**Background**

Schools, university labs and hobby clubs teach walking, machine vision and obstacle avoidance on small robots. We want a six-legged walking robot kit with a camera head for our catalogue. Students build it with hand tools, program it, run it for a lesson and repair it themselves. It is a mid-priced product: cost matters, but a kit that wears out in a term would cost us more.

**Goals**

- Walk forwards and sideways and turn on the spot, without the feet scrubbing across the floor.
- Carry 0.3 kg of accessories on top while walking.
- Run for 0.6 h at an average draw of 35 W.
- Turn the camera at least 80° to each side, 40° down and 50° up.
- Detect obstacles ahead from 5 cm to 3 m.
- Let students change the battery without disturbing the electronics.
- Let one switch cut all drives. A jammed leg must not shut down the computer or the other legs.

**Constraints**

- 1,000 kits a year.
- Mass ready to walk: 2.3 kg.
- Standing footprint within 600 × 600 mm, to suit classroom tables and shelves.
- At least 25 mm free under the body, for cables and carpet edges.
- Dry indoor use, up to 35 °C.
- 11.1 V nominal supply, charged by our existing 12.6 V, 1 A charger with a 5.5 × 2.1 mm plug.
- It must take a Raspberry Pi 4B: 85 × 56 mm, four M2.5 holes on 58 × 49 mm, about 6 W. Its USB ports stay within reach.
- Any part that a student can break must be replaceable with screwdrivers.

---

**Three joints a leg, and what they weigh**

The feet must not scrub, and that settles the leg. With two joints, a foot at a given height keeps one radius from its hip, so it travels on an arc and drags. A third joint lets it follow a straight line. That makes 18 servos at 60 g, or 1.08 kg. Twelve would save 0.36 kg, enough to meet the mass limit, but the robot would walk badly. I keep 18.

All 18 are one serial-bus type with a second, idle shaft: 2.0 N·m at stall and, by my estimate, 0.8 N·m held without overheating. Every leg joint is a fork carried on both shafts. A one-sided arm would put the whole leg's overhang on the output bearings.

I expect 2.61 kg, so with the payload the feet carry 2.91 × 9.81 = 28.5 N. On six feet, 106 mm out from the lift axes, each lift servo holds 28.5/6 × 0.106 = 0.50 N·m. Walking on alternate tripods is harder, because one middle leg stands alone on its side and takes 11.6 N. At 106 mm that asks 1.23 N·m, which is too much. Stronger servos would add mass 18 times over. Instead the robot draws its feet in to 68 mm before it walks, two at a time. The lone middle foot then stands 204 mm from the centreline and the two opposite stand 139 mm from it, so its share is 139/(139 + 204) × 28.5 = 11.6 N. Its lift servo holds 11.6 × 0.068 = 0.79 N·m, and 0.80 at the ends of the stride, less a little for the leg's own weight. A sideways step of the same 15 mm is worse: the foot then carries 124/343 × 28.5 = 10.3 N at 83 mm, or 0.85 N·m. The knee holds 11.6 × 0.040 = 0.46 N·m.

**Where the servos sit**

The swing servos stand in the body, between its two plates. I could put the knee servo in the shin, but then its mass swings with the foot and its lead flexes at the knee. Lying in the thigh with the lift servo, it avoids both. Each servo reaches 30 mm inward from its axis, so the axes need at least 60 mm; 75 mm leaves 15 mm between the cases. The hip's axes are 45 mm apart, with room for both servo ends, the loom and a web between them.

That web belongs to the hip cross, two forks folded from one sheet. It is 2 mm thick, where all other sheet is 1.5 mm, because the lift torque twists it; the extra thickness makes it (2/1.5)³ = 2.4 times as stiff. The loom passes through a 19 mm window. The thigh is a channel 0.3 mm wider inside than its servos, so they slide in and the screws draw it shut. The shin's two cheeks close in by 8° a side towards a folded foot with a rubber dome, and a plate screwed between them ties them together.

All sheet is aluminium 5052-H32. Moulded legs would need large tools for parts that students may want to drill and modify. At 6,000 a year, the cross, thigh, shin plate and foot are stamped. The shin's long cranked cheeks nest badly in a strip, so it is laser-cut and folded, like the body parts at 1,000 to 4,000 a year.

**A body that opens from below**

The plates lie 37 mm apart, the height of a servo case. Posts could space them, but resist shear only by bending. Folded panels resist it in their own plane, and also carry the distance sensor at the nose and the switch and charging socket at the tail. The corner legs splay by 45° to spread the feet.

The battery is a 2,500 mAh, 11.1 V pack, 105 × 34 × 24 mm, held between the plates by a clamp and foam. It holds 27.8 Wh; using 80% of that at 35 W gives 0.63 h. It comes out through a belly hatch with four screws. An opening in the top would mean removing the cover and the computer first.

Accessories screw into four M2.5 nuts pressed into the deck, two on each side of the boards and 55 mm from the centreline. All 0.3 kg on one side would add 0.3 × 9.81 × 55/(139 + 204) × 0.068 = 0.03 N·m to the worst lift servo, more than its margin.

The Pi stands on the deck with its USB ports forward and a driver board stacked above it. At each corner one long screw passes through the driver board, a sleeve and the Pi into a standoff in the deck; threaded posts between the boards would need a spanner. A gap pad leads its heat into the deck. I estimate 6 K/W that way beside 12 K/W straight to the air, together 4 K/W: 6 W × 4 = 24 K, or 59 °C in a 35 °C room. A folded aluminium cover stands over the boards on six legs of its own. It needs 18 bends, but no mould.

**One jammed leg must not stop the rest**

Daisy-chaining all the servos on one supply wire would save plugs, but a single fault would take everything down. Each leg therefore has its own loom from a power board behind the pack, through a 4 A self-resetting fuse. Three stalled servos draw 3 × 2.4 = 7.2 A on an 8 A plug. All 18 stalled, with the computer's converter, reach 46 A, within the pack connector's 60 A peak. With every leg servo at 0.8 N·m, or 0.96 A, the steady draw is 18 × 0.96 + 3 = 20 A, against its 30 A rating. The leg fuses are sure to open only from 8 A, so a lasting stall of many legs must be ended by servo fuses, still to be found. The tail switch works two MOSFETs that cut every drive, so the small rocker never carries the motor current.

**Turning the camera**

Two micro servos move the head. The pan servo hangs upside down in a yoke with its horn fixed to the base, so on the pan axis the deck needs only a 5.5 mm bore, for the servo's own screw and its driver. If the whole head weighs 70 g and sits at lens height, 53 mm above the tilt axis, it asks at most 0.07 × 9.81 × 0.053 = 0.036 N·m, against about 0.06 held. At its zero position the camera looks 8° up, so a ledge in the left half of the yoke lets it bow 49° from there, to 41° below level; 45° would fall 3° short of the 40° asked. The cradle's nose clears the pan servo there by 0.7 mm; 1.5 mm longer, it would hit it. The head's pieces need bearings, posts and screw bosses close together, which folded sheet can't give, so they are moulded in ABS.

An ultrasonic sensor rated from 2 to 400 cm looks out through the nose. The camera alone can't measure distance directly.

**Building and mending it**

Nuts and standoffs are pressed in first. The swing servos, clamp, power board and panels go on the belly plate; the head is built on the deck plate, which closes the body. Then come the hip crosses, the thighs with their servos, and the shins. To let a fork slide on, each idler horn floats 0.5 mm inward; its screws then draw it out to the fork. Computer, driver board and cover follow, then fuse, pack and hatch. A leg comes off with a screwdriver, and no lead crosses the knee.

**Check against the brief**

- Walking without scrubbing: the joints allow it; the gait is to be tested.
- 0.3 kg while walking: missed sideways, at 0.85 N·m; shorter steps with the feet further in have to be worked out. Forwards, to be tested. The worst lift servo works there at 0.79 to 0.80 N·m against an estimated 0.8, so there is hardly any margin. Accessories must be spread evenly over the nuts on both sides of the boards, as a load on one side only would use up that margin.
- 0.6 h at 35 W: to be tested; 0.63 h on paper, from a full pack.
- Camera travel: met to each side, at 90°, and upwards, at 68° above level. Downwards, 49 − 8 = 41° below level is drawn, but the 1° to spare is only 0.3 mm at the ledge: measure the first mouldings, and lower the ledge if they fall short.
- Obstacle range: within the sensor's rating; floor echoes, at 61 mm above the ground, are to be tested.
- Battery change: missed. The electronics stay untouched, but the robot must lie on its back with its legs stretched up past the head. Without power they can fold, so the kit needs a stand that keeps the head clear. Its height, and where it bears beside the cover and the accessories, have to be worked out.
- Switch: met. With no brakes, the robot sinks when it is switched off.
- Jammed leg: separate fuses provide for it; their tripping is to be tested.
- Mass: missed, at an estimated 2.6 kg against 2.3. I see no cheap cure with 18 servos: would 2.6 kg do?
- Footprint: met, 503 × 492 mm over the feet and shins.
- Clearance: met, 32 mm under the lowest hip screws.
- 35 °C room: the processor's temperature is to be tested.
- Supply: met, by a pack of 11.1 V nominal.
- Charger: its plug fits. An ideal diode on the power board keeps the open socket dead. It takes about 0.02 V of the 12.6 V, where a plain one takes some 0.3 V, and the run time counts on a full pack. How full the pack gets is to be tested.
- Pi: met, but only short USB plugs fit, as the turning yoke leaves about 19 mm in front of the ports. For others the kit needs an angled extension lead, not in the model yet.
- Repair with screwdrivers: met. The nuts of the distance sensor and charging socket need a small spanner, so these two come as spares fitted in their panels, the tail's with its switch, leads and plug. Pressed nuts come with their replacement part.
- Wear over a term: not shown; servo gears, idler horns and hip looms need an endurance run before release.
- Middle price: not costed; parts, tools and assembly have to be priced at 1,000 kits a year.

Three more weak spots remain. Each servo's own plug is rated 2 A and sees 2.4 A at stall. The leg's 4 A fuse lets that pass, so each servo's lead needs its own self-resetting one, to open at 2.4 A but not on the walk. This protection is missed so far: a fuse has to be found that holds the walk's 0.8/2.0 × 2.4 = 0.96 A in a 35 °C room and still opens at 2.4 A, and a place for it in the loom. Only the controller keeps neighbouring legs from meeting; its limits for each pair have to be worked out. The ring round the hip cross's window needs a stall test; if it yields, the window must shrink.

The servo fuses, the stand and the angled USB lead are not in the model below yet. Next:

1. Choose the servo fuses and test them stalled and walking, and design and build the stand; release waits for both.
2. Redraw the leg looms with their fuses, work out the sideways steps and choose the USB lead, also before release.
3. Settle the mass with you.

design.py (build123d, millimetres) builds the pieces and their assembly, and ends with product, the parts list, where each made piece names the folder of its shop programs. Its other words: bodies: what moves as one, the first standing still; joins: how the copies of a body hold; joints: a tree, each at 0 in the pose drawn; stops: copies that meet at the end of a range; cables: drawn only; order: each copy with the way it comes from, and how far; show: about six seconds of the product at work; carries: the load of its use; yearly: how many are made in a year; spec: the ratings, loads, sizes and flows of such a product; drives: what moves each axis; tools: tool points with their payload; balances: it walks, flies, swims or balances. Part 1 of 3:

FILE: design.py
"""Six-legged walking robot: 18 bus servos in folded aluminium, a sonar nose and a pan-tilt camera head."""

from collections import defaultdict
from math import acos, atan2, cos, degrees, hypot, radians, sin, tan

from build123d import *


# Sheet: aluminium 5052; every bend has an inside radius of one thickness
T, BEND_R = 1.5, 1.5
BEND_OUT = BEND_R + T
RELIEF_W, RELIEF_PAST = 1.6, 0.8  # relief beside a bend: width, and depth beyond the bend
CORNER_R, FLANGE_R, WINDOW_R, TAB_R = 1, 2, 3, 4  # corners of the blanks
M2_CLEAR, M25_CLEAR, CLINCH_HOLE, NUT_H = 2.4, 2.9, 4.2, 1.6
LOOSE, SNUG = 0.5, 0.2  # play of an opening round a bought part

# Skeleton
HIP_X, HIP_Y, MID_HIP_X, SPLAY = 59, 123, 91, 45
COXA, FEMUR = 45, 75
THIGH_RISE, SHIN_FALL = 53.5, 45  # standing pose, from level
SWING_RANGE, LIFT_RANGE, KNEE_SHUT, KNEE_OPEN = 60, 90, 35, 135
PAN_RANGE, TILT_DOWN, TILT_UP = 90, 49, 60
HIPS = {
    "left front": (HIP_X, -HIP_Y, -SPLAY),
    "left middle": (MID_HIP_X, 0, 0),
    "left rear": (HIP_X, HIP_Y, SPLAY),
    "right rear": (-HIP_X, HIP_Y, 180 - SPLAY),
    "right middle": (-MID_HIP_X, 0, 180),
    "right front": (-HIP_X, -HIP_Y, 180 + SPLAY),
}

# Leg servo, about its output axis: the output points to +z, the long end to -x
SERVO_L, SERVO_W, SERVO_HALF, SERVO_EDGE = 40, 20, 18.5, 1
WAIST_TOP, WAIST_BOTTOM = 4, -11
BOSS_D, BOSS_TOP = 13, 20
SPLINE_D, SPLINE_TEETH, SPLINE_TOP, JOURNAL_FOOT = 5.9, 25, 23.5, 10  # 25T servo spline
# The idler horn floats on its stub. Pushed home, it lets a fork slide on with FORK_PLAY to spare; its screws then draw it out to the fork's arm
STUB_D, STUB_END, STUB_TAP, IDLER_BOSS_TOP, FORK_PLAY, IDLER_FLOAT = 6, 23.4, 7, 19.2, 0.5, 0.3
OUTPUT_HOLES = [(-20.5, -7), (-20.5, 7), (-27.5, 0)]
IDLER_HOLES = [(x, y) for x in (-12.5, -27.5) for y in (-7, 7)]
SERVO_TAP = 5
SOCKET, SOCKET_Z, SOCKET_X = (9, 5.6, 6), -14.5, -5
HORN_D, HORN_T, HORN_FACE, HORN_PCD, HORN_HUB_D = 20, 4, 25, 14, 10
HORN_HOLES = [(HORN_PCD / 2 * cos(radians(a)), HORN_PCD / 2 * sin(radians(a))) for a in range(0, 360, 90)]
CENTRE_HOLE, HORN_NOTCH_R, HORN_LEAD_IN, HORN_GAP = 8, 10.5, 0.8, 0.2

# Plugs: JST PH on servos and sensors, Molex Nano-Fit on the 11 V looms, XT60 on the pack
PH_PITCH, PH_PLUG_H, PH_KEY, PH_DEEP, PH_PROUD, PH_PIN, PH_PIN_L = 2, 3.4, (2.6, 0.5), 4.8, 2, 0.5, 3.4
PH_WALL, PH_SOCKET_H, PH_SOCKET_L, PH_UPRIGHT_L, PH_PINS_IN = 0.55, 4.8, 7.6, 6, 6.25
NANO_PITCH, NANO_PLUG_H, NANO_KEY, NANO_DEEP, NANO_PROUD, NANO_LATCH = 2.5, 3.2, (3, 0.8), 7.5, 7, (3, 1, 11)
NANO_WALL, NANO_SOCKET_H, NANO_SOCKET_L = 0.5, 5.6, 10.4
PEG_HOLE, PEG_IN = 1.7, 3.22  # Nano-Fit locating pegs
XT60, XT60_WALL, XT60_DEEP, XT60_GRIP, XT60_PITCH, XT60_PINS_IN, XT60_HOLE = (15.5, 8.1, 18.2), 1, 7.5, 13, 7.2, 16.35, 2.7
PLUG_TIGHT = 0.04

# Hip cross
CROSS_T = 2  # its web is twisted by the lift servo's whole torque
CROSS_WEB, CROSS_ARM_W, CROSS_WINDOW_D, CROSS_CORNER_R = 22, 23, 19, 3

# Thigh
THIGH_HALF, THIGH_END, THIGH_WEB_L = 11, 8, 41
THIGH_PLAY = 0.3  # the servos slide in on the output cheek, and the screws draw the other cheek shut

# Shin: x runs from the knee along its upper part, z points to its outer edge
SHIN_HALF, SHIN_HEAD, SHIN_HEAD_CUT, SHIN_HEAD_R, SHIN_BEND_X = 12.5, 14, 7, 3, 57
SHIN_WEB_FROM, SHIN_WEB_TO = 16, 44
SHIN_SLOT_W, SHIN_SLOT_PITCH, SHIN_SLOTS = 2.5, 7, (13, 28, 13)
SHIN_CRANK, SHIN_TAPER = 30, 8
SHIN_LOWER_L, SHIN_KINK, SHIN_KINK_W, SHIN_TIP_W = 76, 23, 24, 18  # along and across the lower cheek
PLATE_FROM, PLATE_TO, PLATE_FLANGE, PLATE_SCREWS, PLATE_SCREW_IN = 17, 52, 9.5, (24, 45), 5.5
PLATE_THREAD, PLATE_PITCH = 2, 0.4  # its flanges are tapped M2
CHEVRON = [(0, 0), (7, 5), (9, 13), (0, 8), (-9, 13), (-7, 5)]
CHEVRON_TIP, CHEVRON_R = 39, 0.8
FOOT_SCREW, FOOT_SCREW_PITCH, FOOT_FLANGE, FOOT_SLOPE, FOOT_SIDE = 69.5, 9, 11, 64, 6
PAD_D, PAD_H, PAD_RIM, PAD_STEM_D = 15, 7, 1, 4
PAD_BARB_D, PAD_BARB_H, PAD_BARB_LAND, PAD_TIP_D = 6.5, 2.6, 0.8, 3
PAD_PRELOAD, M2_CLINCH_HOLE = 0.2, 3.6  # the pad's neck is so much shorter than the sole is thick

# Body: z = 0 midway between its plates
BODY_X, BODY_Y, LOBE_HALF, LOBE_END, LOBE_ROOT, LOBE_R = 55, 113, 11, 6, 38, 1.5
DECK = SERVO_HALF + T
SIDE_PANEL_Y, SIDE_PANEL_L, SIDE_SCREW_PITCH, SIDE_SCREW_IN = 62, 45, 30, 6.5
SIDE_SLOT_W, SIDE_SLOT_PITCH, SIDE_SLOTS = 2.5, 8.5, (17, 25, 17)
SIDE_FLANGE_TAPER = 2.5  # at each end, to clear the cover's clinch nuts
END_PANEL_W, END_SCREW_PITCH, END_SCREW_IN = 52, 30, 11.5
END_FACE, FLANGE_PAST_SCREW = BODY_Y + T, 4.8
WINDOW_X, WINDOW_FROM, WINDOW_TO, WINDOW_ARM_FROM, WINDOW_ARM_W = 41, 61, 83, 42, 10
SONAR_L, SONAR_W, SONAR_T, CAN_D, CAN_L, CAN_PITCH = 45, 20, 1.6, 16, 12, 26  # HC-SR04
SONAR_HOLES = [(x, y) for x in (-20.5, 20.5) for y in (-8, 8)]
MESH_D, MESH_T, MESH_SEAT = 13, 1, 1.5
CRYSTAL_L, CRYSTAL_W, CRYSTAL_H, CRYSTAL_UP = 10, 4, 3.5, 6.5
SWITCH_X, SWITCH_BODY, JACK_X, JACK_D = -10, (19, 12.7), 14, 8  # rocker switch and M8 socket
PACK_L, PACK_W, PACK_H, PACK_PLAY, PACK_Y = 105, 34, 24, 0.4, -18
PACK_PAD, PACK_PAD_PRESSED, PACK_PAD_W, PACK_PAD_L, PACK_PAD_R = 4, 3, 16, 50, 3
PACK_LEAD_X, PACK_LEAD_PITCH = -11, 8
CLAMP_WALL_L, CLAMP_FOOT, CLAMP_SCREW_OUT, CLAMP_SCREW_PITCH, CLAMP_TAB_W, CLAMP_TAB_L = 60, 11, 6, 44, 14, 14
# The hatchway widens behind the pack, where fingers reach its plug and the fuse
HATCHWAY_W, HATCHWAY_FRONT, BAY_W, BAY_FRONT, BAY_BACK = 36, -72, 54, 36, 94
HATCH_W, HATCH_LAP, HATCH_SCREW_X, HATCH_SCREW_Y = 74, 5, 32.5, (-58, 66)
SCREW_HEAD_HOLE, DRIVER_HOLE = 6, 8
ACCESSORY_HOLES = [(x, y) for x in (-55, 55) for y in (-14, 14)]  # in the deck, on both sides of the boards
TRIM_T, TRIM_LIP, TRIM_DEEP = 0.8, 2, 2  # edge trim in the deck's window

# Boards, about the middle of the computer
PI_Y, PI_W, PI_L, PI_T, PI_STANDOFF = 14.5, 56, 85, 1.4, 6  # Raspberry Pi 4B
PI_HOLES = [(x, y) for x in (-24.5, 24.5) for y in (39, -19)]  # Raspberry Pi: 58 x 49
PI_HOLE_D, PORT_PROUD, USB_X, LAN_X, SOC, HEADER, HEADER_PITCH = 2.7, 2.5, (-19, -1), 17.75, (4.5, 13.25), (24.5, 10), 2.54
BOARD_GAP, BOARD_SLEEVE_D = 11, 5  # sleeves between computer and driver board
BOARD_W, BOARD_FRONT, BOARD_BACK, BOARD_T, BOARD_CORNER_R = 60, -22.5, 48, 1.6, 2
PAN_SOCKET_Y, SONAR_SOCKET_Y, SOCKET_PITCH, INLET_X = -10.5, 10.2, 9.6, -15
HEADER_BASE_H = 2.5
GAP_PAD, GAP_PAD_Y = (30, 40, 5), 8  # under the processor
CLIP_W, CLIP_T, CLIP_WAY, DECK_CLIP_Y, LOOM_CLIP_Z = 10, 1, (5.6, 3.2), 45, -6
LEAD_D, LOOM_D, SLEEVE_D, PACK_LEAD_D, USB_D = 1.4, 1.6, 2.2, 4, 3  # flat 24 AWG lead, flat 20 AWG loom bare and in braid, 12 AWG wire, USB lead

# Power board, between the plates behind the pack, about its own middle
POWER_W, POWER_L, POWER_Y, POWER_STANDOFF, POWER_HOLE_IN = 72, 48, 66, 25, 3.5
POWER_HOLES = [(x * (POWER_W / 2 - POWER_HOLE_IN), y * (POWER_L / 2 - POWER_HOLE_IN)) for x in (1, -1) for y in (1, -1)]
PACK_SOCKET_AT, FUSE_AT, FEED_AT, TAIL_SOCKET_X = (2, 5), (-4, 19), (13, -21), 11.8
FUSE_HOLDER, FUSE_PEG_HOLE, FUSE_HEAD, FUSE_BODY, FUSE_BLADE, FUSE_PITCH = (20, 6, 17.5), 2.4, (19.1, 5.1, 4.1), (18.5, 3.8, 8.2), (5.2, 0.65, 6.5), 9.3  # ATO

# Cover
COVER_Y, COVER_TOP, COVER_WAIST, COVER_HALF_L = 29.5, 52, 20, 57
COVER_MID_ROOT, COVER_END_HALF, COVER_CORNER_ROOT, COVER_SPLAY = 42, 12, 27, 25
MID_ARM, CORNER_ARM = (15, 16, 24, 82), (20, 19, 15, 85)  # rise, length, width at the tip, fall of the fin
FIN_W, FIN_WIDEST, FIN_FOOT_W, FIN_TAB, FIN_R = 37, 11, 14, 4.5, 8
COVER_HOLE_D, COVER_HOLE_Y, COVER_WINDOW, COVER_WINDOW_Y, COVER_PIN_X, COVER_PIN_D = 14, 2.5, (22, 10), 28, 14, 2.5
COVER_SLOT, COVER_SLOT_Y = (9, 3), 47

# Micro servo, about its output axis: z = 0 is the top of its case
MICRO_L, MICRO_W, MICRO_H, TOWER_H = 23, 12, 21, 4
LUG_SPAN, LUG_PITCH, LUG_T, LUG_DOWN = 32.4, 28, 2.5, 4
MICRO_MID = MICRO_W / 2 - MICRO_L / 2
MICRO_LEAD_DOWN = 17  # its lead leaves the far end
LUG_HOLES = [MICRO_MID + side * LUG_PITCH / 2 for side in (1, -1)]
MICRO_SPLINE_D, MICRO_SPLINE_TEETH, MICRO_SPLINE_TOP = 4.8, 21, 7.5  # 21T micro spline
MICRO_HORN_T, MICRO_HORN_FACE, MICRO_HUB_D, MICRO_DISC_D = 1.8, 9, 7, 17
PAN_HORN_HOLES, TILT_HORN_HOLES = [(-6, 0), (6, 0), (0, -6), (0, 6)], [(8, 0), (13, 0)]

# Head: z = 0 on the deck, origin on the pan axis
PAN_Y, TILT_Y, TILT_Z, HEAD_PITCH = -82, 23, 48, 8
DRAFT, SLIGHT_DRAFT, WALL, BLEND, LEAD_IN, SEAT_PLAY = 1, 0.6, 2, 0.8, 0.4, 0.25
PILOT_17, CLEAR_17, PILOT_22, CLEAR_22, SCREW_BOSS_D = 1.3, 2, 1.7, 2.5, 4.4  # for 1.7 and 2.2 tapping screws
BASE_W, BASE_L, BASE_T, BASE_R, BASE_CUP_D, BASE_CUP_H = 32, 34, 2, 3, 22, 8
HORN_SEAT, HORN_SEAT_W, BASE_BORE = 4.5, 3.8, 5.5
BASE_SCREWS = [(x, y) for x in (-12.5, 12.5) for y in (-12.5, 12.5)]
PAN_CASE_Z = HORN_SEAT + MICRO_HORN_FACE
YOKE_IN, YOKE_T, YOKE_FRONT, YOKE_BACK, YOKE_FOOT, YOKE_FLOOR, YOKE_SHOULDER = 17, 2.5, -15, 25.5, 8.5, 16, 30
YOKE_EYE_R, YOKE_RING_D, YOKE_RING_H, PIVOT_D, PIVOT_PLAY, PIVOT_END_PLAY, TILT_HORN_DOWN = 6.5, 10, 1.5, 4, 0.3, 0.5, 40
YOKE_EYE_FRONT, YOKE_EYE_BACK, YOKE_EYE_CORNER_R, YOKE_CHIN, BOSS_DRAFT = 3, 7, 5.5, 15.7, 5
NECK_END, YOKE_SEAM_X, YOKE_SCREW_Z, HORN_POST_H, LUG_PILOT_L = 5.5, 3, 11.5, 2, 4.2
BULKHEAD_Y, BULKHEAD_TOP, TROUGH_RISE = 22.3, 28, 2
NECK_OUT = MICRO_W / 2 + SEAT_PLAY + WALL
YOKE_SCREWS = [(-MICRO_MID + side * (MICRO_L + NECK_END) / 2, YOKE_SCREW_Z) for side in (1, -1)]
CRADLE_HALF, CRADLE_NOSE, CRADLE_CHIN, CRADLE_BROW, CRADLE_TOP, CRADLE_BACK = 15, 22, 2, 11.5, 44, -7.5
CRADLE_SLOT, CRADLE_SLOT_Z = (16, 3), 17
RIB_T, RIB_BEVEL, CHEEK_PAST_RIB = 2.6, 3, 0.5
LEAD_GAP_W, LEAD_GAP_H, LEAD_GAP_DEEP = 6, 6, 9  # cored through the cheek and the upper post's root, for the tilt servo's lead
STOP_FROM, STOP_TO, STOP_T, STOP_H = 15, 22.5, 2.2, 5  # the ledge on which the cradle's nose lands
CAMERA_SCREW_ROOM = 3  # the cheek runs out so far under the camera's screws, whose heads seat on the wall
CRADLE_T, CRADLE_HEEL, CRADLE_NAPE, CRADLE_KEEL, CRADLE_KEEL_HALF, PIVOT_COLLAR_D, POST_PILOT_L = 2.3, -4, 22.5, -11.2, 2.5, 7, 4.5

# Camera: z along its line of sight, y up, z = 0 on the seam of its shells
CAMERA_UP, CAMERA_AHEAD = 53, 11
CAMERA_RIM = [(18.5, -22), (26, 0), (19.5, 21)]
CAMERA_FACE = [(10.5, -20), (14, -5), (13, 19.5)]
CAMERA_DEEP, CAMERA_BULGE_R, CAMERA_BULGE_Y, CAMERA_CORNER_R, CAMERA_SEAM = 19, 45, -4, 5, 0.7
HOOD_D, HOOD_TIP_D, HOOD_TIP, LENS_D, MIC_Y, MIC_D = 21, 18, 26, 14, (15, 12), 1.5
CAMERA_BEVEL = 1
SENSOR_W, SENSOR_T, SENSOR_Z, SENSOR_PITCH, CAMERA_LEAD_Y, CAMERA_PILOT_L, SPACER_D = 30, 1.6, 2, 24, 2, 6.5, 5.2
CAMERA_SCREWS = [(x * SENSOR_PITCH / 2, y * SENSOR_PITCH / 2) for y in (-1, 1) for x in (-1, 1)]

UP, DOWN = (Align.CENTER, Align.CENTER, Align.MIN), (Align.CENTER, Align.CENTER, Align.MAX)
OVER = Rot(180, 0, 0)


def mirrored(half):
    """A closed outline from its half on +x."""
    return half + [(-x, y) for x, y in reversed(half) if x]


def edge_plane(wall, a, b):
    """On the edge a-b of a wall: x along the edge from its middle, y off the wall."""
    a, b = Vector(a), Vector(b)
    start, end = wall.from_local_coords(a), wall.from_local_coords(b)
    return Plane((start + end) / 2, x_dir=end - start, z_dir=wall.z_dir)


def bend(wall, a, b, angle, t=T):
    """Adds a bend on the edge a-b of a wall to the part in hand; the next wall lies left of a-b. Gives that wall's plane."""
    edge, lift = edge_plane(wall, a, b), 2 * t if angle > 0 else -t
    with BuildSketch(Plane(edge.origin, x_dir=edge.x_dir, z_dir=-edge.y_dir)) as section:
        Rectangle((Vector(b) - Vector(a)).length, t, align=(Align.CENTER, Align.MIN))
    revolve(section.sketch, Axis(edge.from_local_coords((0, 0, lift)), edge.x_dir * angle), abs(angle))
    return Plane(edge.location * Pos(0, 0, lift) * Rot(angle, 0, 0) * Pos(0, 0, -lift))


def bend_relief(middle, length, start):
    """Clears the sketch in hand where a bend joins it at y = start, with a round-ended notch at each end of the bend."""
    with Locations((middle, start)):
        Rectangle(length + RELIEF_W, BEND_OUT, align=(Align.CENTER, Align.MAX), mode=Mode.SUBTRACT)
    with Locations((middle, start + RELIEF_PAST - BEND_OUT)), GridLocations(length + RELIEF_W, 0, 2, 1):
        SlotOverall(2 * BEND_OUT, RELIEF_W, rotation=90, mode=Mode.SUBTRACT)


def rise(start, end):
    """How far a wall's underside climbs through a bend, from one slope to the next."""
    return (BEND_OUT if end > start else -BEND_R) * (cos(radians(start)) - cos(radians(end)))


def run(start, end):
    """How far a wall's underside advances through that bend."""
    return (BEND_OUT if end > start else -BEND_R) * (sin(radians(end)) - sin(radians(start)))


def corners(sketch, *points):
    """The corners of a sketch that lie nearest these points."""
    return [min(sketch.vertices(), key=lambda v: (Vector(v) - Vector(p)).length) for p in points]


# ---------------------------------------------------------------- leg

CROSS_BASE = Plane((CROSS_WEB, 0, 0), x_dir=(0, 1, 0), z_dir=(1, 0, 0))


def make_hip_cross():
    """Two forks on one web: the upright one grips the swing servo, the level one the lift servo."""
    half, reach = CROSS_ARM_W / 2, HORN_FACE - CROSS_T
    with BuildPart() as cross:
        with BuildSketch(CROSS_BASE) as web:
            Rectangle(2 * reach, CROSS_ARM_W)
            Rectangle(CROSS_ARM_W, 2 * reach)
            fillet(corners(web, *[(x, y) for x in (-half, half) for y in (-half, half)]), CROSS_CORNER_R)
            Circle(CROSS_WINDOW_D / 2, mode=Mode.SUBTRACT)
        extrude(amount=CROSS_T)
        for side in (1, -1):
            swing_arm = bend(CROSS_BASE, (-side * half, side * reach), (side * half, side * reach), -90, CROSS_T)
            lift_arm = bend(CROSS_BASE, (side * reach, side * half), (side * reach, -side * half), 90, CROSS_T)
            for arm, length in ((swing_arm, CROSS_WEB - CROSS_T), (lift_arm, COXA - CROSS_WEB - 2 * CROSS_T)):
                with BuildSketch(arm):
                    Rectangle(CROSS_ARM_W, length, align=(Align.CENTER, Align.MIN))
                    with Locations((0, length)):
                        Circle(half)
                        Circle(CENTRE_HOLE / 2, mode=Mode.SUBTRACT)
                        with Locations(HORN_HOLES):
                            Circle(M2_CLEAR / 2, mode=Mode.SUBTRACT)
                extrude(amount=CROSS_T)
    return cross.part


THIGH_BASE = Plane((FEMUR / 2, 0, THIGH_HALF))
THIGH_SEAT = Pos(0, THIGH_PLAY / 2, 0)
LIFT_SERVO = Plane((0, 0, 0), x_dir=(-1, 0, 0), z_dir=(0, -1, 0)).location
KNEE_SERVO = Plane((FEMUR, 0, 0), x_dir=(1, 0, 0), z_dir=(0, -1, 0)).location


def servo_screws(play=0):
    """On the sheets at a servo's output and idler face; the latter lies off the case by the play."""
    return [Pos(x, y, DECK) for x, y in OUTPUT_HOLES] + [Pos(x, y, -DECK - play) * OVER for x, y in IDLER_HOLES]


SERVO_SCREWS = servo_screws()
THIGH_SCREWS = [servo * screw for servo in (LIFT_SERVO, KNEE_SERVO) for screw in servo_screws(THIGH_PLAY)]


def make_thigh():
    """A channel that holds the lift and the knee servo end to end."""
    half, flat = THIGH_WEB_L / 2, SERVO_HALF + THIGH_PLAY / 2 - BEND_R
    middle = THIGH_HALF - BEND_R  # from the bend to the servos' centre line
    with BuildPart() as thigh:
        with BuildSketch(THIGH_BASE):
            Rectangle(THIGH_WEB_L, 2 * flat)
        extrude(amount=T)
        for side in (1, -1):
            with BuildSketch(bend(THIGH_BASE, (-side * half, side * flat), (side * half, side * flat), -90)) as cheek:
                with Locations((0, middle)):
                    Rectangle(FEMUR - 2 * THIGH_END, 2 * THIGH_HALF)
                fillet(cheek.vertices(), CORNER_R)
                bend_relief(0, THIGH_WEB_L, 0)
                with Locations((-FEMUR / 2, middle), (FEMUR / 2, middle)):
                    Circle(HORN_NOTCH_R, mode=Mode.SUBTRACT)
            extrude(amount=T)
        with Locations([THIGH_SEAT.inverse() * screw for screw in THIGH_SCREWS]):
            Hole(M2_CLEAR / 2, T)
    return thigh.part


SHIN_BASE = Plane((0, 0, SHIN_HALF))
SHIN_WEB_MID, SHIN_WEB_HALF = (SHIN_WEB_FROM + SHIN_WEB_TO) / 2, (SHIN_WEB_TO - SHIN_WEB_FROM) / 2
SHIN_BEND_W = 2 * SHIN_HALF / cos(radians(SHIN_CRANK))
# The lower shin's own frame: x down its length from the cheeks' bend, z = 0 on its outer edge
LOWER_SHIN = Pos(SHIN_BEND_X, 0, SHIN_HALF) * Rot(0, SHIN_CRANK, 0)
# The inner face of the lower cheek on +y: x down its length, y inward from its outer edge, z outward
CHEEK = Plane(LOWER_SHIN * Pos(run(0, -SHIN_TAPER), HORN_FACE + rise(0, -SHIN_TAPER), 0) * Rot(0, 0, -SHIN_TAPER) * Rot(-90, 0, 0))
PLATE_HOLES = [(along, PLATE_SCREW_IN) for along in PLATE_SCREWS]
FOOT_HOLES = [(FOOT_SCREW, SHIN_TIP_W / 2 + side * FOOT_SCREW_PITCH / 2) for side in (-1, 1)]
CHEEKS = [CHEEK, Plane((CHEEK.origin.X, -CHEEK.origin.Y, CHEEK.origin.Z), x_dir=(CHEEK.x_dir.X, -CHEEK.x_dir.Y, CHEEK.x_dir.Z), z_dir=(CHEEK.z_dir.X, -CHEEK.z_dir.Y, CHEEK.z_dir.Z))]
PLATE_BOLTS, FOOT_BOLTS = ([cheek.location * Pos(along, side * inward) for cheek, side in zip(CHEEKS, (1, -1)) for along, inward in holes] for holes in (PLATE_HOLES, FOOT_HOLES))


def cheek_point(along):
    """Where the cheek's inner face lies, so far down it: x and y in the lower shin's frame."""
    return run(0, -SHIN_TAPER) + along * cos(radians(SHIN_TAPER)), HORN_FACE + rise(0, -SHIN_TAPER) - along * sin(radians(SHIN_TAPER))


def make_shin():
    """A slotted web and two cranked cheeks, which close in toward the foot."""
    flat = HORN_FACE - BEND_R
    outer, inner = (SHIN_BEND_X, -SHIN_HALF), (SHIN_BEND_X - 2 * SHIN_HALF * tan(radians(SHIN_CRANK)), SHIN_HALF)
    head = [(SHIN_HEAD_CUT - SHIN_HEAD, SHIN_HALF), (-SHIN_HEAD, SHIN_HALF - SHIN_HEAD_CUT), (-SHIN_HEAD, SHIN_HEAD_CUT - SHIN_HALF), (SHIN_HEAD_CUT - SHIN_HEAD, -SHIN_HALF)]
    with BuildPart() as shin:
        with BuildSketch(SHIN_BASE):
            with Locations((SHIN_WEB_MID, 0)):
                Rectangle(2 * SHIN_WEB_HALF, flat, align=(Align.CENTER, Align.MIN))
        extrude(amount=T)
        upper = bend(SHIN_BASE, (SHIN_WEB_FROM, flat), (SHIN_WEB_TO, flat), -90).shift_origin((0, HORN_FACE, 0))
        with BuildSketch(upper) as cheek:
            Polygon(outer, inner, *head, align=None)
            fillet(corners(cheek, *head), SHIN_HEAD_R)
            bend_relief(SHIN_WEB_MID, 2 * SHIN_WEB_HALF, BEND_R - SHIN_HALF)
            Circle(CENTRE_HOLE / 2, mode=Mode.SUBTRACT)
            with Locations(HORN_HOLES):
                Circle(M2_CLEAR / 2, mode=Mode.SUBTRACT)
        extrude(amount=T)
        bend(upper, inner, outer, -SHIN_TAPER)
        with BuildSketch(CHEEK) as lower:
            Polygon((0, 0), (SHIN_LOWER_L, 0), (SHIN_LOWER_L, SHIN_TIP_W), (SHIN_KINK, SHIN_KINK_W), (0, SHIN_BEND_W), align=None)
            fillet(lower.vertices().group_by(Axis.X)[-1], CORNER_R)
            with Locations(PLATE_HOLES + FOOT_HOLES):
                Circle(M2_CLEAR / 2, mode=Mode.SUBTRACT)
        extrude(amount=T)
        mirror(about=Plane.XZ)
        with BuildSketch(SHIN_BASE):
            for k, length in enumerate(SHIN_SLOTS, -1):
                with Locations((SHIN_WEB_MID + k * SHIN_SLOT_PITCH, 0)):
                    SlotOverall(length, SHIN_SLOT_W, rotation=90)
        extrude(amount=T, mode=Mode.SUBTRACT)
    return shin.part


PLATE_BASE = Plane.XY.offset(-T)
CHEEK_IN_LOWER = LOWER_SHIN.inverse() * CHEEK.location


def make_shin_plate():
    """A tapered channel between the lower cheeks, with the chevron; in the lower shin's frame."""
    inward = Vector(-sin(radians(SHIN_TAPER)), -cos(radians(SHIN_TAPER))) * BEND_OUT
    top, bottom = Vector(cheek_point(PLATE_FROM)) + inward, Vector(cheek_point(PLATE_TO)) + inward
    with BuildPart() as plate:
        with BuildSketch(PLATE_BASE):
            Polygon((top.X, 0), (bottom.X, 0), bottom, top, align=None)
        extrude(amount=T)
        with BuildSketch(bend(PLATE_BASE, top, bottom, -90)) as flange:
            Rectangle(PLATE_TO - PLATE_FROM, PLATE_FLANGE - BEND_OUT, align=(Align.CENTER, Align.MIN))
            fillet(flange.vertices().group_by(Axis.Y)[-1], FLANGE_R)
        extrude(amount=T)
        with Locations([CHEEK_IN_LOWER * Pos(hole) for hole in PLATE_HOLES]):
            Hole(PLATE_THREAD / 2, T)
        mirror(about=Plane.XZ)
        with BuildSketch(PLATE_BASE) as chevron:
            Polygon([(CHEVRON_TIP - up, across) for across, up in CHEVRON], align=None)
            fillet(chevron.vertices(), CHEVRON_R)
        extrude(amount=T, mode=Mode.SUBTRACT)
    return plate.part


# The foot's sole, worked back from the cheeks' ends
FOOT_WALL = 90 - SHIN_TAPER
FOOT_HEIGHT = rise(0, FOOT_SLOPE) + FOOT_SIDE * sin(radians(FOOT_SLOPE)) + rise(FOOT_SLOPE, FOOT_WALL)
SOLE_X = cheek_point(SHIN_LOWER_L)[0] + FOOT_HEIGHT
SOLE_HALF = cheek_point(SHIN_LOWER_L)[1] - run(0, FOOT_SLOPE) - FOOT_SIDE * cos(radians(FOOT_SLOPE)) - run(FOOT_SLOPE, FOOT_WALL)
SOLE = Plane((SOLE_X, 0, -SHIN_TIP_W / 2), x_dir=(0, 0, 1), z_dir=(-1, 0, 0)).location


def make_foot():
    """A stirrup between the cheeks' ends; z = 0 is the underside of its sole."""
    half = SHIN_TIP_W / 2
    with BuildPart() as foot:
        with BuildSketch():
            Rectangle(SHIN_TIP_W, SOLE_HALF, align=(Align.CENTER, Align.MIN))
        extrude(amount=T)
        side = bend(Plane.XY, (-half, SOLE_HALF), (half, SOLE_HALF), FOOT_SLOPE)
        with BuildSketch(side):
            Rectangle(SHIN_TIP_W, FOOT_SIDE, align=(Align.CENTER, Align.MIN))
        extrude(amount=T)
        with BuildSketch(bend(side, (-half, FOOT_SIDE), (half, FOOT_SIDE), FOOT_WALL - FOOT_SLOPE)) as flange:
            Rectangle(SHIN_TIP_W, FOOT_FLANGE, align=(Align.CENTER, Align.MIN))
            fillet(flange.vertices().group_by(Axis.Y)[-1], FLANGE_R)
        extrude(amount=T)
        with Locations([SOLE.inverse() * CHEEK_IN_LOWER * Pos(hole) for hole in FOOT_HOLES]):
            Hole(M2_CLINCH_HOLE / 2, T)
        mirror(about=Plane.XZ)
        Hole(PAD_STEM_D / 2, T)
    return foot.part


PAD_R = (PAD_D**2 / 4 + (PAD_H - PAD_RIM) ** 2) / (2 * (PAD_H - PAD_RIM))


def make_foot_pad():
    """A rubber dome, whose barbed stem is pushed through the sole."""
    neck = T - PAD_PRELOAD
    with BuildPart() as pad:
        with BuildSketch(Plane.XZ):
            with BuildLine():
                Polyline((0, -PAD_H), (0, neck + PAD_BARB_H), (PAD_TIP_D / 2, neck + PAD_BARB_H), (PAD_BARB_D / 2, neck + PAD_BARB_LAND), (PAD_BARB_D / 2, neck),
                         (PAD_STEM_D / 2, neck), (PAD_STEM_D / 2, 0), (PAD_D / 2, 0), (PAD_D / 2, -PAD_RIM))
                RadiusArc((PAD_D / 2, -PAD_RIM), (0, -PAD_H), PAD_R)
            make_face()
        revolve()
    return pad.part


THIGH = Pos(COXA, 0, 0) * Rot(0, -THIGH_RISE, 0)
SHIN = THIGH * Pos(FEMUR, 0, 0) * Rot(0, THIGH_RISE + SHIN_FALL, 0)
PAD_CENTRE = (SHIN * LOWER_SHIN * SOLE * Pos(0, 0, PAD_R - PAD_H)).position
HIP_Z = PAD_R - PAD_CENTRE.Z
BODY = Pos(0, 0, HIP_Z)

# ---------------------------------------------------------------- body

STATIONS = [Pos(x, y) * Rot(0, 0, angle) for x, y, angle in HIPS.values()]
SIDE_PANELS = [Plane((x * BODY_X, y * SIDE_PANEL_Y, 0), x_dir=(0, -x, 0), z_dir=(-x, 0, 0)).location for x in (1, -1) for y in (-1, 1)]
NOSE = Plane((0, -END_FACE, 0), x_dir=(-1, 0, 0), z_dir=(0, 1, 0)).location
TAIL = Plane((0, END_FACE, 0), x_dir=(1, 0, 0), z_dir=(0, -1, 0)).location
PANEL_SCREWS = [(x * (BODY_X - SIDE_SCREW_IN), y * SIDE_PANEL_Y + k * SIDE_SCREW_PITCH / 2) for x in (1, -1) for y in (1, -1) for k in (1, -1)]
PANEL_SCREWS += [(x * END_SCREW_PITCH / 2, y * (END_FACE - END_SCREW_IN)) for x in (1, -1) for y in (1, -1)]


def body_outline(servo_holes):
    """What deck and belly share: six lobes, each notched for a horn, and the holes for servos and panels."""
    corner = Pos(HIP_X, HIP_Y) * Rot(0, 0, SPLAY)
    near, far = ((corner * Pos(-LOBE_END, side * LOBE_HALF)).position for side in (-1, 1))
    slope, lobe_x = tan(radians(SPLAY)), MID_HIP_X - LOBE_END
    with BuildSketch() as plate:
        Polygon((0, 0), (lobe_x, 0), (lobe_x, LOBE_HALF), (BODY_X + LOBE_ROOT - LOBE_HALF, LOBE_HALF), (BODY_X, LOBE_ROOT),
                (BODY_X, near.Y - (near.X - BODY_X) * slope), near, far, (far.X - (far.Y - BODY_Y) / slope, BODY_Y), (0, BODY_Y), align=None)
        mirror(about=Plane.YZ)
        mirror(about=Plane.XZ)
        fillet(plate.vertices(), LOBE_R)
        with Locations(STATIONS):
            Circle(HORN_NOTCH_R, mode=Mode.SUBTRACT)
            with Locations(servo_holes):
                Circle(M2_CLEAR / 2, mode=Mode.SUBTRACT)
        with Locations(PANEL_SCREWS):
            Circle(M25_CLEAR / 2, mode=Mode.SUBTRACT)
    return plate.sketch


def deck_window(grow=0):
    inner = WINDOW_X - WINDOW_ARM_W
    with BuildSketch() as window:
        Polygon(mirrored([(inner, WINDOW_FROM), (inner, WINDOW_ARM_FROM), (WINDOW_X, WINDOW_ARM_FROM), (WINDOW_X, WINDOW_TO)]), align=None)
        fillet(window.vertices(), WINDOW_R)
        if grow:
            offset(amount=grow)
    return window.sketch


def make_deck_plate():
    with BuildPart() as deck:
        extrude(body_outline(OUTPUT_HOLES), T)
        with BuildSketch():
            add(deck_window())
            with Locations(COVER_SCREWS + ACCESSORY_HOLES + [(x, PI_Y + y) for x, y in PI_HOLES] + [(x, PAN_Y + y) for x, y in BASE_SCREWS]):
                Circle(CLINCH_HOLE / 2)
            with Locations((0, PAN_Y)):
                Circle(BASE_BORE / 2)  # the driver's way to the pan horn's screw
        extrude(amount=T, mode=Mode.SUBTRACT)
    return deck.part


CLAMP_HEIGHT = PACK_H - T + PACK_PAD_PRESSED
HATCH_SCREWS = [(side * HATCH_SCREW_X, y) for side in (1, -1) for y in HATCH_SCREW_Y]
CLAMP_SCREWS = [(x * (PACK_W / 2 + PACK_PLAY + BEND_OUT + CLAMP_SCREW_OUT), PACK_Y + y * CLAMP_SCREW_PITCH / 2) for x in (1, -1) for y in (1, -1)]


def make_belly_plate():
    with BuildPart() as belly:
        extrude(body_outline(IDLER_HOLES), T)
        with BuildSketch() as openings:
            Polygon(mirrored([(HATCHWAY_W / 2, HATCHWAY_FRONT), (HATCHWAY_W / 2, BAY_FRONT), (BAY_W / 2, BAY_FRONT), (BAY_W / 2, BAY_BACK)]), align=None)
            fillet(openings.vertices(), WINDOW_R)
            with Locations(CLAMP_SCREWS):
                Circle(M25_CLEAR / 2)
            with Locations(HATCH_SCREWS + [(x, POWER_Y + y) for x, y in POWER_HOLES]):
                Circle(CLINCH_HOLE / 2)
            with Locations((0, PAN_Y)):
                Circle(DRIVER_HOLE / 2)  # the driver's way to the pan horn's screw
        extrude(amount=T, mode=Mode.SUBTRACT)
    return belly.part


def make_battery_hatch():
    """The pack lies on it; the heads of the clamp's screws pass through it."""
    with BuildPart() as hatch:
        with BuildSketch():
            with Locations((0, (HATCHWAY_FRONT + BAY_BACK) / 2)):
                RectangleRounded(HATCH_W, BAY_BACK - HATCHWAY_FRONT + 2 * HATCH_LAP, TAB_R)
            with Locations(HATCH_SCREWS):
                Circle(M25_CLEAR / 2, mode=Mode.SUBTRACT)
            with Locations(CLAMP_SCREWS):
                Circle(SCREW_HEAD_HOLE / 2, mode=Mode.SUBTRACT)
        extrude(amount=T)
    return hatch.part


CLAMP_BASE = Plane.XY.offset(CLAMP_HEIGHT)


def make_battery_clamp():
    """A hat section over the pack, with a stop at each end; z = 0 on the belly plate."""
    half_w, half_l = PACK_W / 2 + PACK_PLAY - BEND_R, PACK_L / 2 + PACK_PLAY - BEND_R
    half, drop = CLAMP_WALL_L / 2, CLAMP_HEIGHT - BEND_R - BEND_OUT
    with BuildPart() as clamp:
        with BuildSketch(CLAMP_BASE):
            Polygon(mirrored([(CLAMP_TAB_W / 2, -half_l), (half_w, -half), (half_w, half), (CLAMP_TAB_W / 2, half_l)]), align=None)
        extrude(amount=T)
        for side in (1, -1):
            wall = bend(CLAMP_BASE, (side * half_w, side * half), (side * half_w, -side * half), -90)
            with BuildSketch(wall):
                Rectangle(CLAMP_WALL_L, drop, align=(Align.CENTER, Align.MIN))
            extrude(amount=T)
            with BuildSketch(bend(wall, (-half, drop), (half, drop), 90)) as foot:
                Rectangle(CLAMP_WALL_L, CLAMP_FOOT, align=(Align.CENTER, Align.MIN))
                fillet(foot.vertices().group_by(Axis.Y)[-1], TAB_R)
                with Locations((0, CLAMP_SCREW_OUT)), GridLocations(CLAMP_SCREW_PITCH, 0, 2, 1):
                    Circle(CLINCH_HOLE / 2, mode=Mode.SUBTRACT)
            extrude(amount=T)
            with BuildSketch(bend(CLAMP_BASE, (-side * CLAMP_TAB_W / 2, side * half_l), (side * CLAMP_TAB_W / 2, side * half_l), -90)) as stop:
                Rectangle(CLAMP_TAB_W, CLAMP_TAB_L, align=(Align.CENTER, Align.MIN))
                fillet(stop.vertices().group_by(Axis.Y)[-1], TAB_R)
            extrude(amount=T)
    return clamp.part


def channel(length, screw_pitch, screw_in, taper=0):
    """A panel between deck and belly: its face on z = 0, and a flange for each plate with two clinch-nut holes."""
    flat = SERVO_HALF - BEND_OUT
    with BuildPart() as panel:
        with BuildSketch():
            Rectangle(length, 2 * flat)
        extrude(amount=T)
        for side in (1, -1):
            with BuildSketch(bend(Plane.XY, (-side * length / 2, side * flat), (side * length / 2, side * flat), 90)) as flange:
                Polygon(mirrored([(length / 2, 0), (length / 2 - taper, screw_in + FLANGE_PAST_SCREW - BEND_OUT)]), align=None)
                fillet(flange.vertices().group_by(Axis.Y)[-1], TAB_R)
                with Locations((0, screw_in - BEND_OUT)), GridLocations(screw_pitch, 0, 2, 1):
                    Circle(CLINCH_HOLE / 2, mode=Mode.SUBTRACT)
            extrude(amount=T)
    return panel.part


def make_side_panel():
    with BuildPart() as panel:
        add(channel(SIDE_PANEL_L, SIDE_SCREW_PITCH, SIDE_SCREW_IN, SIDE_FLANGE_TAPER))
        with BuildSketch():
            for k, length in enumerate(SIDE_SLOTS, -1):
                with Locations((0, k * SIDE_SLOT_PITCH)):
                    SlotOverall(length, SIDE_SLOT_W)
        extrude(amount=T, mode=Mode.SUBTRACT)
    return panel.part


def make_nose_panel():
    with BuildPart() as panel:
        add(channel(END_PANEL_W, END_SCREW_PITCH, END_SCREW_IN))
        with BuildSketch():
            with GridLocations(CAN_PITCH, 0, 2, 1):
                Circle((CAN_D + LOOSE) / 2)
            with Locations((0, CRYSTAL_UP)):
                SlotOverall(CRYSTAL_L + LOOSE, CRYSTAL_W + LOOSE)
            with Locations(SONAR_HOLES):
                Circle(M2_CLEAR / 2)
        extrude(amount=T, mode=Mode.SUBTRACT)
    return panel.part


def make_tail_panel():
    with BuildPart() as panel:
        add(channel(END_PANEL_W, END_SCREW_PITCH, END_SCREW_IN))
        with BuildSketch():
            with Locations((SWITCH_X, 0)):
                Rectangle(SWITCH_BODY[0] + SNUG, SWITCH_BODY[1] + SNUG)
            with Locations((JACK_X, 0)):
                Circle((JACK_D + LOOSE) / 2)
        extrude(amount=T, mode=Mode.SUBTRACT)
    return panel.part


# The cover, about its own middle; z = 0 is the underside of its back
COVER = Pos(0, COVER_Y, COVER_TOP - T)
ROOT_END = Vector(COVER_END_HALF, COVER_HALF_L)
ROOT_SIDE = ROOT_END + Vector(sin(radians(COVER_SPLAY)), -cos(radians(COVER_SPLAY))) * COVER_CORNER_ROOT
ARM_ROOTS = [
    (ROOT_END, ROOT_SIDE, CORNER_ARM),
    (Vector(COVER_WAIST, COVER_MID_ROOT / 2), Vector(COVER_WAIST, -COVER_MID_ROOT / 2), MID_ARM),
    (Vector(ROOT_SIDE.X, -ROOT_SIDE.Y), Vector(ROOT_END.X, -ROOT_END.Y), CORNER_ARM),
]


def fin_length(slope, length, tip, fall):
    """Of a fin whose tab lands flat on the deck."""
    return (COVER_TOP - T - DECK + rise(0, slope) + length * sin(radians(slope)) + rise(slope, -fall) + rise(-fall, 0)) / sin(radians(fall))


def tab_reach(slope, length, tip, fall):
    """From an arm's root out to the screw in its tab."""
    fin = fin_length(slope, length, tip, fall) * cos(radians(fall))
    return run(0, slope) + length * cos(radians(slope)) + run(slope, -fall) + fin + run(-fall, 0) + FIN_TAB


TAB_HOLES = [edge_plane(Plane.XY, a, b).from_local_coords((0, tab_reach(*arm))) for a, b, arm in ARM_ROOTS]
COVER_SCREWS = [(side * hole.X, COVER_Y + hole.Y) for hole in TAB_HOLES for side in (1, -1)]


def make_cover():
    """A spider over the boards: a flat back and six legs, each an arm, a fin and a tab."""
    with BuildPart() as cover:
        with BuildSketch():
            Polygon((0, COVER_HALF_L), *[p for a, b, _ in ARM_ROOTS for p in (a, b)], (0, -COVER_HALF_L), align=None)
        extrude(amount=T, dir=(0, 0, 1))
        for a, b, (slope, length, tip, fall) in ARM_ROOTS:
            arm, drop = bend(Plane.XY, a, b, slope), fin_length(slope, length, tip, fall)
            with BuildSketch(arm):
                Polygon(mirrored([((b - a).length / 2, 0), (tip / 2, length)]), align=None)
            extrude(amount=T)
            fin = bend(arm, (-tip / 2, length), (tip / 2, length), -slope - fall)
            with BuildSketch(fin) as shield:
                Polygon(mirrored([(tip / 2, 0), (FIN_W / 2, FIN_WIDEST), (FIN_FOOT_W / 2, drop)]), align=None)
                fillet(shield.vertices().group_by(Axis.Y)[1], FIN_R)
            extrude(amount=T)
            with BuildSketch(bend(fin, (-FIN_FOOT_W / 2, drop), (FIN_FOOT_W / 2, drop), fall)) as tab:
                Rectangle(FIN_FOOT_W, 2 * FIN_TAB, align=(Align.CENTER, Align.MIN))
                fillet(tab.vertices().group_by(Axis.Y)[-1], TAB_R)
                with Locations((0, FIN_TAB)):
                    Circle(M25_CLEAR / 2, mode=Mode.SUBTRACT)
            extrude(amount=T)
        mirror(about=Plane.YZ)
        with BuildSketch():
            with Locations((0, COVER_HOLE_Y)):
                Circle(COVER_HOLE_D / 2)
            with Locations((0, COVER_WINDOW_Y)):
                RectangleRounded(*COVER_WINDOW, CORNER_R)
                with GridLocations(2 * COVER_PIN_X, 0, 2, 1):
                    Circle(COVER_PIN_D / 2)
            with Locations((0, COVER_SLOT_Y)):
                SlotOverall(*COVER_SLOT)
        extrude(amount=T, mode=Mode.SUBTRACT)
    return cover.part


def board_mouth(x, y, way, height=NANO_SOCKET_H):
    """Of a socket that lies on a board with its key up; z points out of it."""
    return Plane((x, y, BOARD_T + height / 2), x_dir=(way[1], -way[0], 0), z_dir=way).location


# Driver board: head and sonar plug in along the right edge, the feed at the rear
PAN_MOUTH, TILT_MOUTH, SONAR_FEED = (board_mouth(-BOARD_W / 2, y, (-1, 0, 0), PH_SOCKET_H) for y in (PAN_SOCKET_Y, PAN_SOCKET_Y + SOCKET_PITCH, SONAR_SOCKET_Y))
INLET_MOUTH = board_mouth(INLET_X, BOARD_BACK, (0, 1, 0))
# Power board: three legs a side, the tail panel at the rear, and the feed at the front, set back so that its plug draws out past the pack's clamp.
# Pack socket and fuse hang below; the pack's plug slides along the board, so no pin comes through in its way
LEG_MOUTHS = {f"{side} {station}": board_mouth(x * POWER_W / 2, k * SOCKET_PITCH, (x, 0, 0))
              for side, x in (("left", 1), ("right", -1)) for k, station in enumerate(("front", "middle", "rear"), -1)}
TAIL_MOUTH = board_mouth(TAIL_SOCKET_X, POWER_L / 2, (0, 1, 0))
FEED_MOUTH = board_mouth(*FEED_AT, (0, -1, 0))
BRANCH_MOUTHS = [*LEG_MOUTHS.values(), FEED_MOUTH]
PACK_MOUTH = Plane((*PACK_SOCKET_AT, -XT60[1] / 2), x_dir=(0, 1, 0), z_dir=(1, 0, 0)).location
FUSE_SEAT = Pos(FUSE_AT) * OVER
PACK_PINS = [Pos(side * XT60_PITCH / 2, XT60[1] / 2, -XT60_PINS_IN) * Rot(90, 0, 0) for side in (1, -1)]


def pegs(poles):
    """Under a Nano-Fit socket that lies on a board, in line with its outer poles; z points out of the board."""
    return [Pos(side * (poles - 1) * NANO_PITCH / 2, NANO_SOCKET_H / 2, -PEG_IN) * Rot(90, 0, 0) for side in (1, -1)]


def make_driver_board():
    with BuildPart() as board:
        with BuildSketch():
            with Locations((0, (BOARD_FRONT + BOARD_BACK) / 2)):
                RectangleRounded(BOARD_W, BOARD_BACK - BOARD_FRONT, BOARD_CORNER_R)
            with Locations(PI_HOLES):
                Circle(PI_HOLE_D / 2, mode=Mode.SUBTRACT)
        extrude(amount=BOARD_T)
        with Locations([INLET_MOUTH * peg for peg in pegs(3)]):
            Hole(PEG_HOLE / 2, BOARD_T)
    return board.part


def make_power_board():
    with BuildPart() as board:
        with BuildSketch():
            RectangleRounded(POWER_W, POWER_L, BOARD_CORNER_R)
            with Locations(POWER_HOLES):
                Circle(PI_HOLE_D / 2, mode=Mode.SUBTRACT)
            with Locations(FUSE_AT):
                Circle(FUSE_PEG_HOLE / 2, mode=Mode.SUBTRACT)
        extrude(amount=BOARD_T)
        with Locations([mouth * peg for mouth in BRANCH_MOUTHS for peg in pegs(3)] + [TAIL_MOUTH * peg for peg in pegs(4)]):
            Hole(PEG_HOLE / 2, BOARD_T)
        with Locations([PACK_MOUTH * pin for pin in PACK_PINS]):
            Hole(XT60_HOLE / 2, BOARD_T)
    return board.part


# ---------------------------------------------------------------- head


def cored_hole(d, depth):
    """A moulded hole from the places in hand along -z: it narrows with the draft to d at its far end."""
    Cone(d / 2, d / 2 + depth * tan(radians(SLIGHT_DRAFT)), depth, align=DOWN, mode=Mode.SUBTRACT)


def make_head_base():
    """A plate with a cup, in which the pan horn is screwed down."""
    with BuildPart() as base:
        with BuildSketch():
            RectangleRounded(BASE_W, BASE_L, BASE_R)
        extrude(amount=BASE_T, taper=DRAFT)
        with BuildSketch(Plane.XY.offset(BASE_T)):
            Circle(BASE_CUP_D / 2)
        extrude(amount=BASE_CUP_H - BASE_T, taper=DRAFT)
        fillet(base.faces().filter_by(Plane.XY).sort_by(Axis.Z)[1].inner_wires()[0].edges(), BLEND)
        with BuildSketch(Plane.XY.offset(BASE_CUP_H)):
            Circle(BASE_CUP_D / 2 - WALL)
        extrude(amount=BASE_T - BASE_CUP_H, taper=DRAFT, mode=Mode.SUBTRACT)
        with BuildSketch(Plane.XY.offset(BASE_T)):  # the horn's seat
            Circle(BASE_BORE / 2 + WALL)
            with PolarLocations(0, 2, angular_range=180):
                Rectangle(BASE_CUP_D - 1.5 * WALL, HORN_SEAT_W)
        extrude(amount=HORN_SEAT - BASE_T)
        with Locations((0, 0, HORN_SEAT)):
            cored_hole(BASE_BORE, HORN_SEAT)
            with Locations(PAN_HORN_HOLES):
                cored_hole(PILOT_17, HORN_SEAT)
        with Locations(BASE_SCREWS):
            Hole(M25_CLEAR / 2)
    return base.part


YOKE_OUT = YOKE_IN + YOKE_T
# The outer face of the yoke's left half, seen from the front: neck, trough and arm
YOKE_SKIN = [(NECK_OUT, 0), (NECK_OUT, YOKE_FLOOR), (YOKE_OUT, YOKE_FLOOR + YOKE_OUT - NECK_OUT), (YOKE_OUT, TILT_Z + 2 * YOKE_EYE_R)]
LUG_SEAT = PAN_CASE_Z + LUG_DOWN
PAN_LUG_SCREWS = [(0, -x, LUG_SEAT) for x in LUG_HOLES]
TILT_HORN_SCREWS = [(TILT_Y - r * cos(radians(TILT_HORN_DOWN)), TILT_Z - r * sin(radians(TILT_HORN_DOWN))) for r, _ in TILT_HORN_HOLES]

def yoke_half(seam):
    """A half of the yoke on +x, without its screw holes; a shelf at each end of the pan servo and a bulkhead behind it reach in to the seam."""
    neck_in = NECK_OUT - WALL
    front, back = -MICRO_W / 2 - SEAT_PLAY, MICRO_L - MICRO_W / 2 + SEAT_PLAY
    knee = YOKE_FLOOR + TROUGH_RISE
    with BuildPart() as half:
        with BuildSketch(Plane.YZ.offset(YOKE_OUT)) as side:
            eye = [(TILT_Y + YOKE_EYE_BACK, TILT_Z + YOKE_EYE_R), (TILT_Y - YOKE_EYE_FRONT, TILT_Z + YOKE_EYE_R)]
            Polygon((front - NECK_END, YOKE_FOOT), (YOKE_BACK, YOKE_FOOT), (YOKE_BACK, YOKE_SHOULDER), *eye,
                    (YOKE_FRONT, YOKE_SHOULDER), (YOKE_FRONT, YOKE_CHIN), (front - NECK_END, YOKE_CHIN), align=None)
            fillet(corners(side, *eye), YOKE_EYE_CORNER_R)
        extrude(amount=seam - YOKE_OUT, taper=DRAFT)
        with BuildSketch(Plane.XZ):
            Polygon(*YOKE_SKIN, (seam, YOKE_SKIN[-1][1]), (seam, 0), align=None)
        extrude(amount=2 * TILT_Z, both=True, mode=Mode.INTERSECT)
        with BuildPart(mode=Mode.SUBTRACT):  # the room inside, less the shelves and the bulkhead
            with BuildSketch(Plane.XZ) as room:
                elbow = (YOKE_IN, knee + YOKE_IN - neck_in)
                Polygon((seam, 0), (neck_in, 0), (neck_in, knee), elbow, (YOKE_IN, 2 * TILT_Z), (seam, 2 * TILT_Z), align=None)
                fillet(corners(room, elbow), WALL)
            extrude(amount=2 * TILT_Z, both=True)
            with BuildSketch(Plane.YZ.offset(seam)):
                fore, aft = front - SEAT_PLAY / 2, back + SEAT_PLAY / 2
                Polygon((YOKE_FRONT, 0), (fore, 0), (fore, LUG_SEAT), (YOKE_FRONT, LUG_SEAT), align=None)
                Polygon((aft, 0), (YOKE_BACK, 0), (YOKE_BACK, BULKHEAD_TOP), (BULKHEAD_Y, BULKHEAD_TOP), (BULKHEAD_Y, LUG_SEAT), (aft, LUG_SEAT), align=None)
            extrude(amount=YOKE_OUT - seam, taper=-SLIGHT_DRAFT, mode=Mode.SUBTRACT)
        with Locations((0, -MICRO_MID, LUG_SEAT)):  # the lugs' seats are flat
            Box(2 * neck_in, LUG_SPAN + LOOSE, LUG_T, align=UP, mode=Mode.SUBTRACT)
        with BuildSketch(Plane.YZ.offset(YOKE_OUT)):
            with Locations((TILT_Y, TILT_Z)):
                Circle(YOKE_RING_D / 2)
        extrude(amount=YOKE_RING_H, taper=BOSS_DRAFT)
    return half.part


def make_left_yoke():
    """Its eye is the bearing of the cradle's pivot; a ledge inside its arm stops the head's bow, and spares the tilt servo a push."""
    bowed = Pos(0, TILT_Y, TILT_Z) * Rot(TILT_DOWN - HEAD_PITCH, 0, 0)
    with BuildPart() as yoke:
        add(yoke_half(YOKE_SEAM_X))
        with BuildSketch(Plane(bowed * CRADLE_CHEEK.offset(CRADLE_HALF - YOKE_IN).location)):
            with Locations((STOP_FROM, CRADLE_CHIN)):
                RectangleRounded(STOP_TO - STOP_FROM, STOP_T, LEAD_IN, align=(Align.MIN, Align.MAX))
        extrude(amount=STOP_H, taper=SLIGHT_DRAFT)
        with Locations(Pos(YOKE_IN, TILT_Y, TILT_Z) * Rot(0, -90, 0)):
            CounterSinkHole((PIVOT_D + PIVOT_PLAY) / 2, (PIVOT_D + PIVOT_PLAY) / 2 + LEAD_IN, YOKE_T + YOKE_RING_H, 90)
        with Locations([Pos(YOKE_SEAM_X, y, z) * Rot(0, -90, 0) for y, z in YOKE_SCREWS]):
            cored_hole(CLEAR_22, NECK_OUT - YOKE_SEAM_X)
    return yoke.part


def make_right_yoke(drilled=True):
    """It carries the pan servo and the tilt horn, and takes the screws that join the halves."""
    with BuildPart() as yoke:
        add(yoke_half(-YOKE_SEAM_X))
        with BuildSketch(Plane.YZ.offset(YOKE_OUT)):
            with Locations(TILT_HORN_SCREWS):
                Circle(SCREW_BOSS_D / 2)
        extrude(amount=HORN_POST_H, taper=BOSS_DRAFT)
        with Locations(Plane.YZ):
            with Locations((TILT_Y, TILT_Z)):
                Hole(BASE_BORE / 2)
            with Locations(TILT_HORN_SCREWS):
                Hole(PILOT_17 / 2)
        with Locations([Pos(-YOKE_SEAM_X, y, z) * Rot(0, -90, 0) for y, z in YOKE_SCREWS]):
            cored_hole(PILOT_22, NECK_OUT + YOKE_SEAM_X)
        if drilled:
            with Locations(PAN_LUG_SCREWS):
                Hole(PILOT_17 / 2, LUG_PILOT_L)
        mirror(about=Plane.YZ, mode=Mode.REPLACE)
    return yoke.part


# In the tilt frame: origin on the tilt axis, -y ahead. The cradle is sketched on its cheek: x ahead, y up
CRADLE_CHEEK = Plane((CRADLE_HALF, 0, 0), x_dir=(0, -1, 0), z_dir=(-1, 0, 0))
TILT_SERVO = Plane((MICRO_HORN_FACE - YOKE_IN, 0, 0), x_dir=(0, 0, -1), z_dir=(-1, 0, 0)).location
CAMERA = Plane((0, -CAMERA_AHEAD, CAMERA_UP), x_dir=(1, 0, 0), z_dir=(0, -1, 0)).location
CRADLE_FACE = CAMERA_AHEAD - WALL
CRADLE_HOLES = [CAMERA * Pos(x, y, -WALL) for x, y in CAMERA_SCREWS[:2]]


def cradle_openings():
    """The slot in the neck and the camera's two screw holes, seen from the front: x across, y up."""
    with BuildSketch() as openings:
        with Locations((0, CRADLE_SLOT_Z)):
            SlotOverall(*CRADLE_SLOT)
        with Locations([(x, CAMERA_UP + y) for x, y in CAMERA_SCREWS[:2]]):
            Circle(CLEAR_22 / 2)
    return Plane.XZ.offset(CRADLE_FACE - CRADLE_T - LOOSE) * openings.sketch


def lead_gap():
    """The core that passes through the cheek beside the servo's far end; the upper post stands on its rib beyond it."""
    with BuildPart() as core:
        with BuildSketch(CRADLE_CHEEK):
            with Locations((0, -LUG_HOLES[1])):
                RectangleRounded(LEAD_GAP_W, LEAD_GAP_H, BLEND)
        extrude(amount=LEAD_GAP_DEEP, taper=DRAFT)
    return core.part
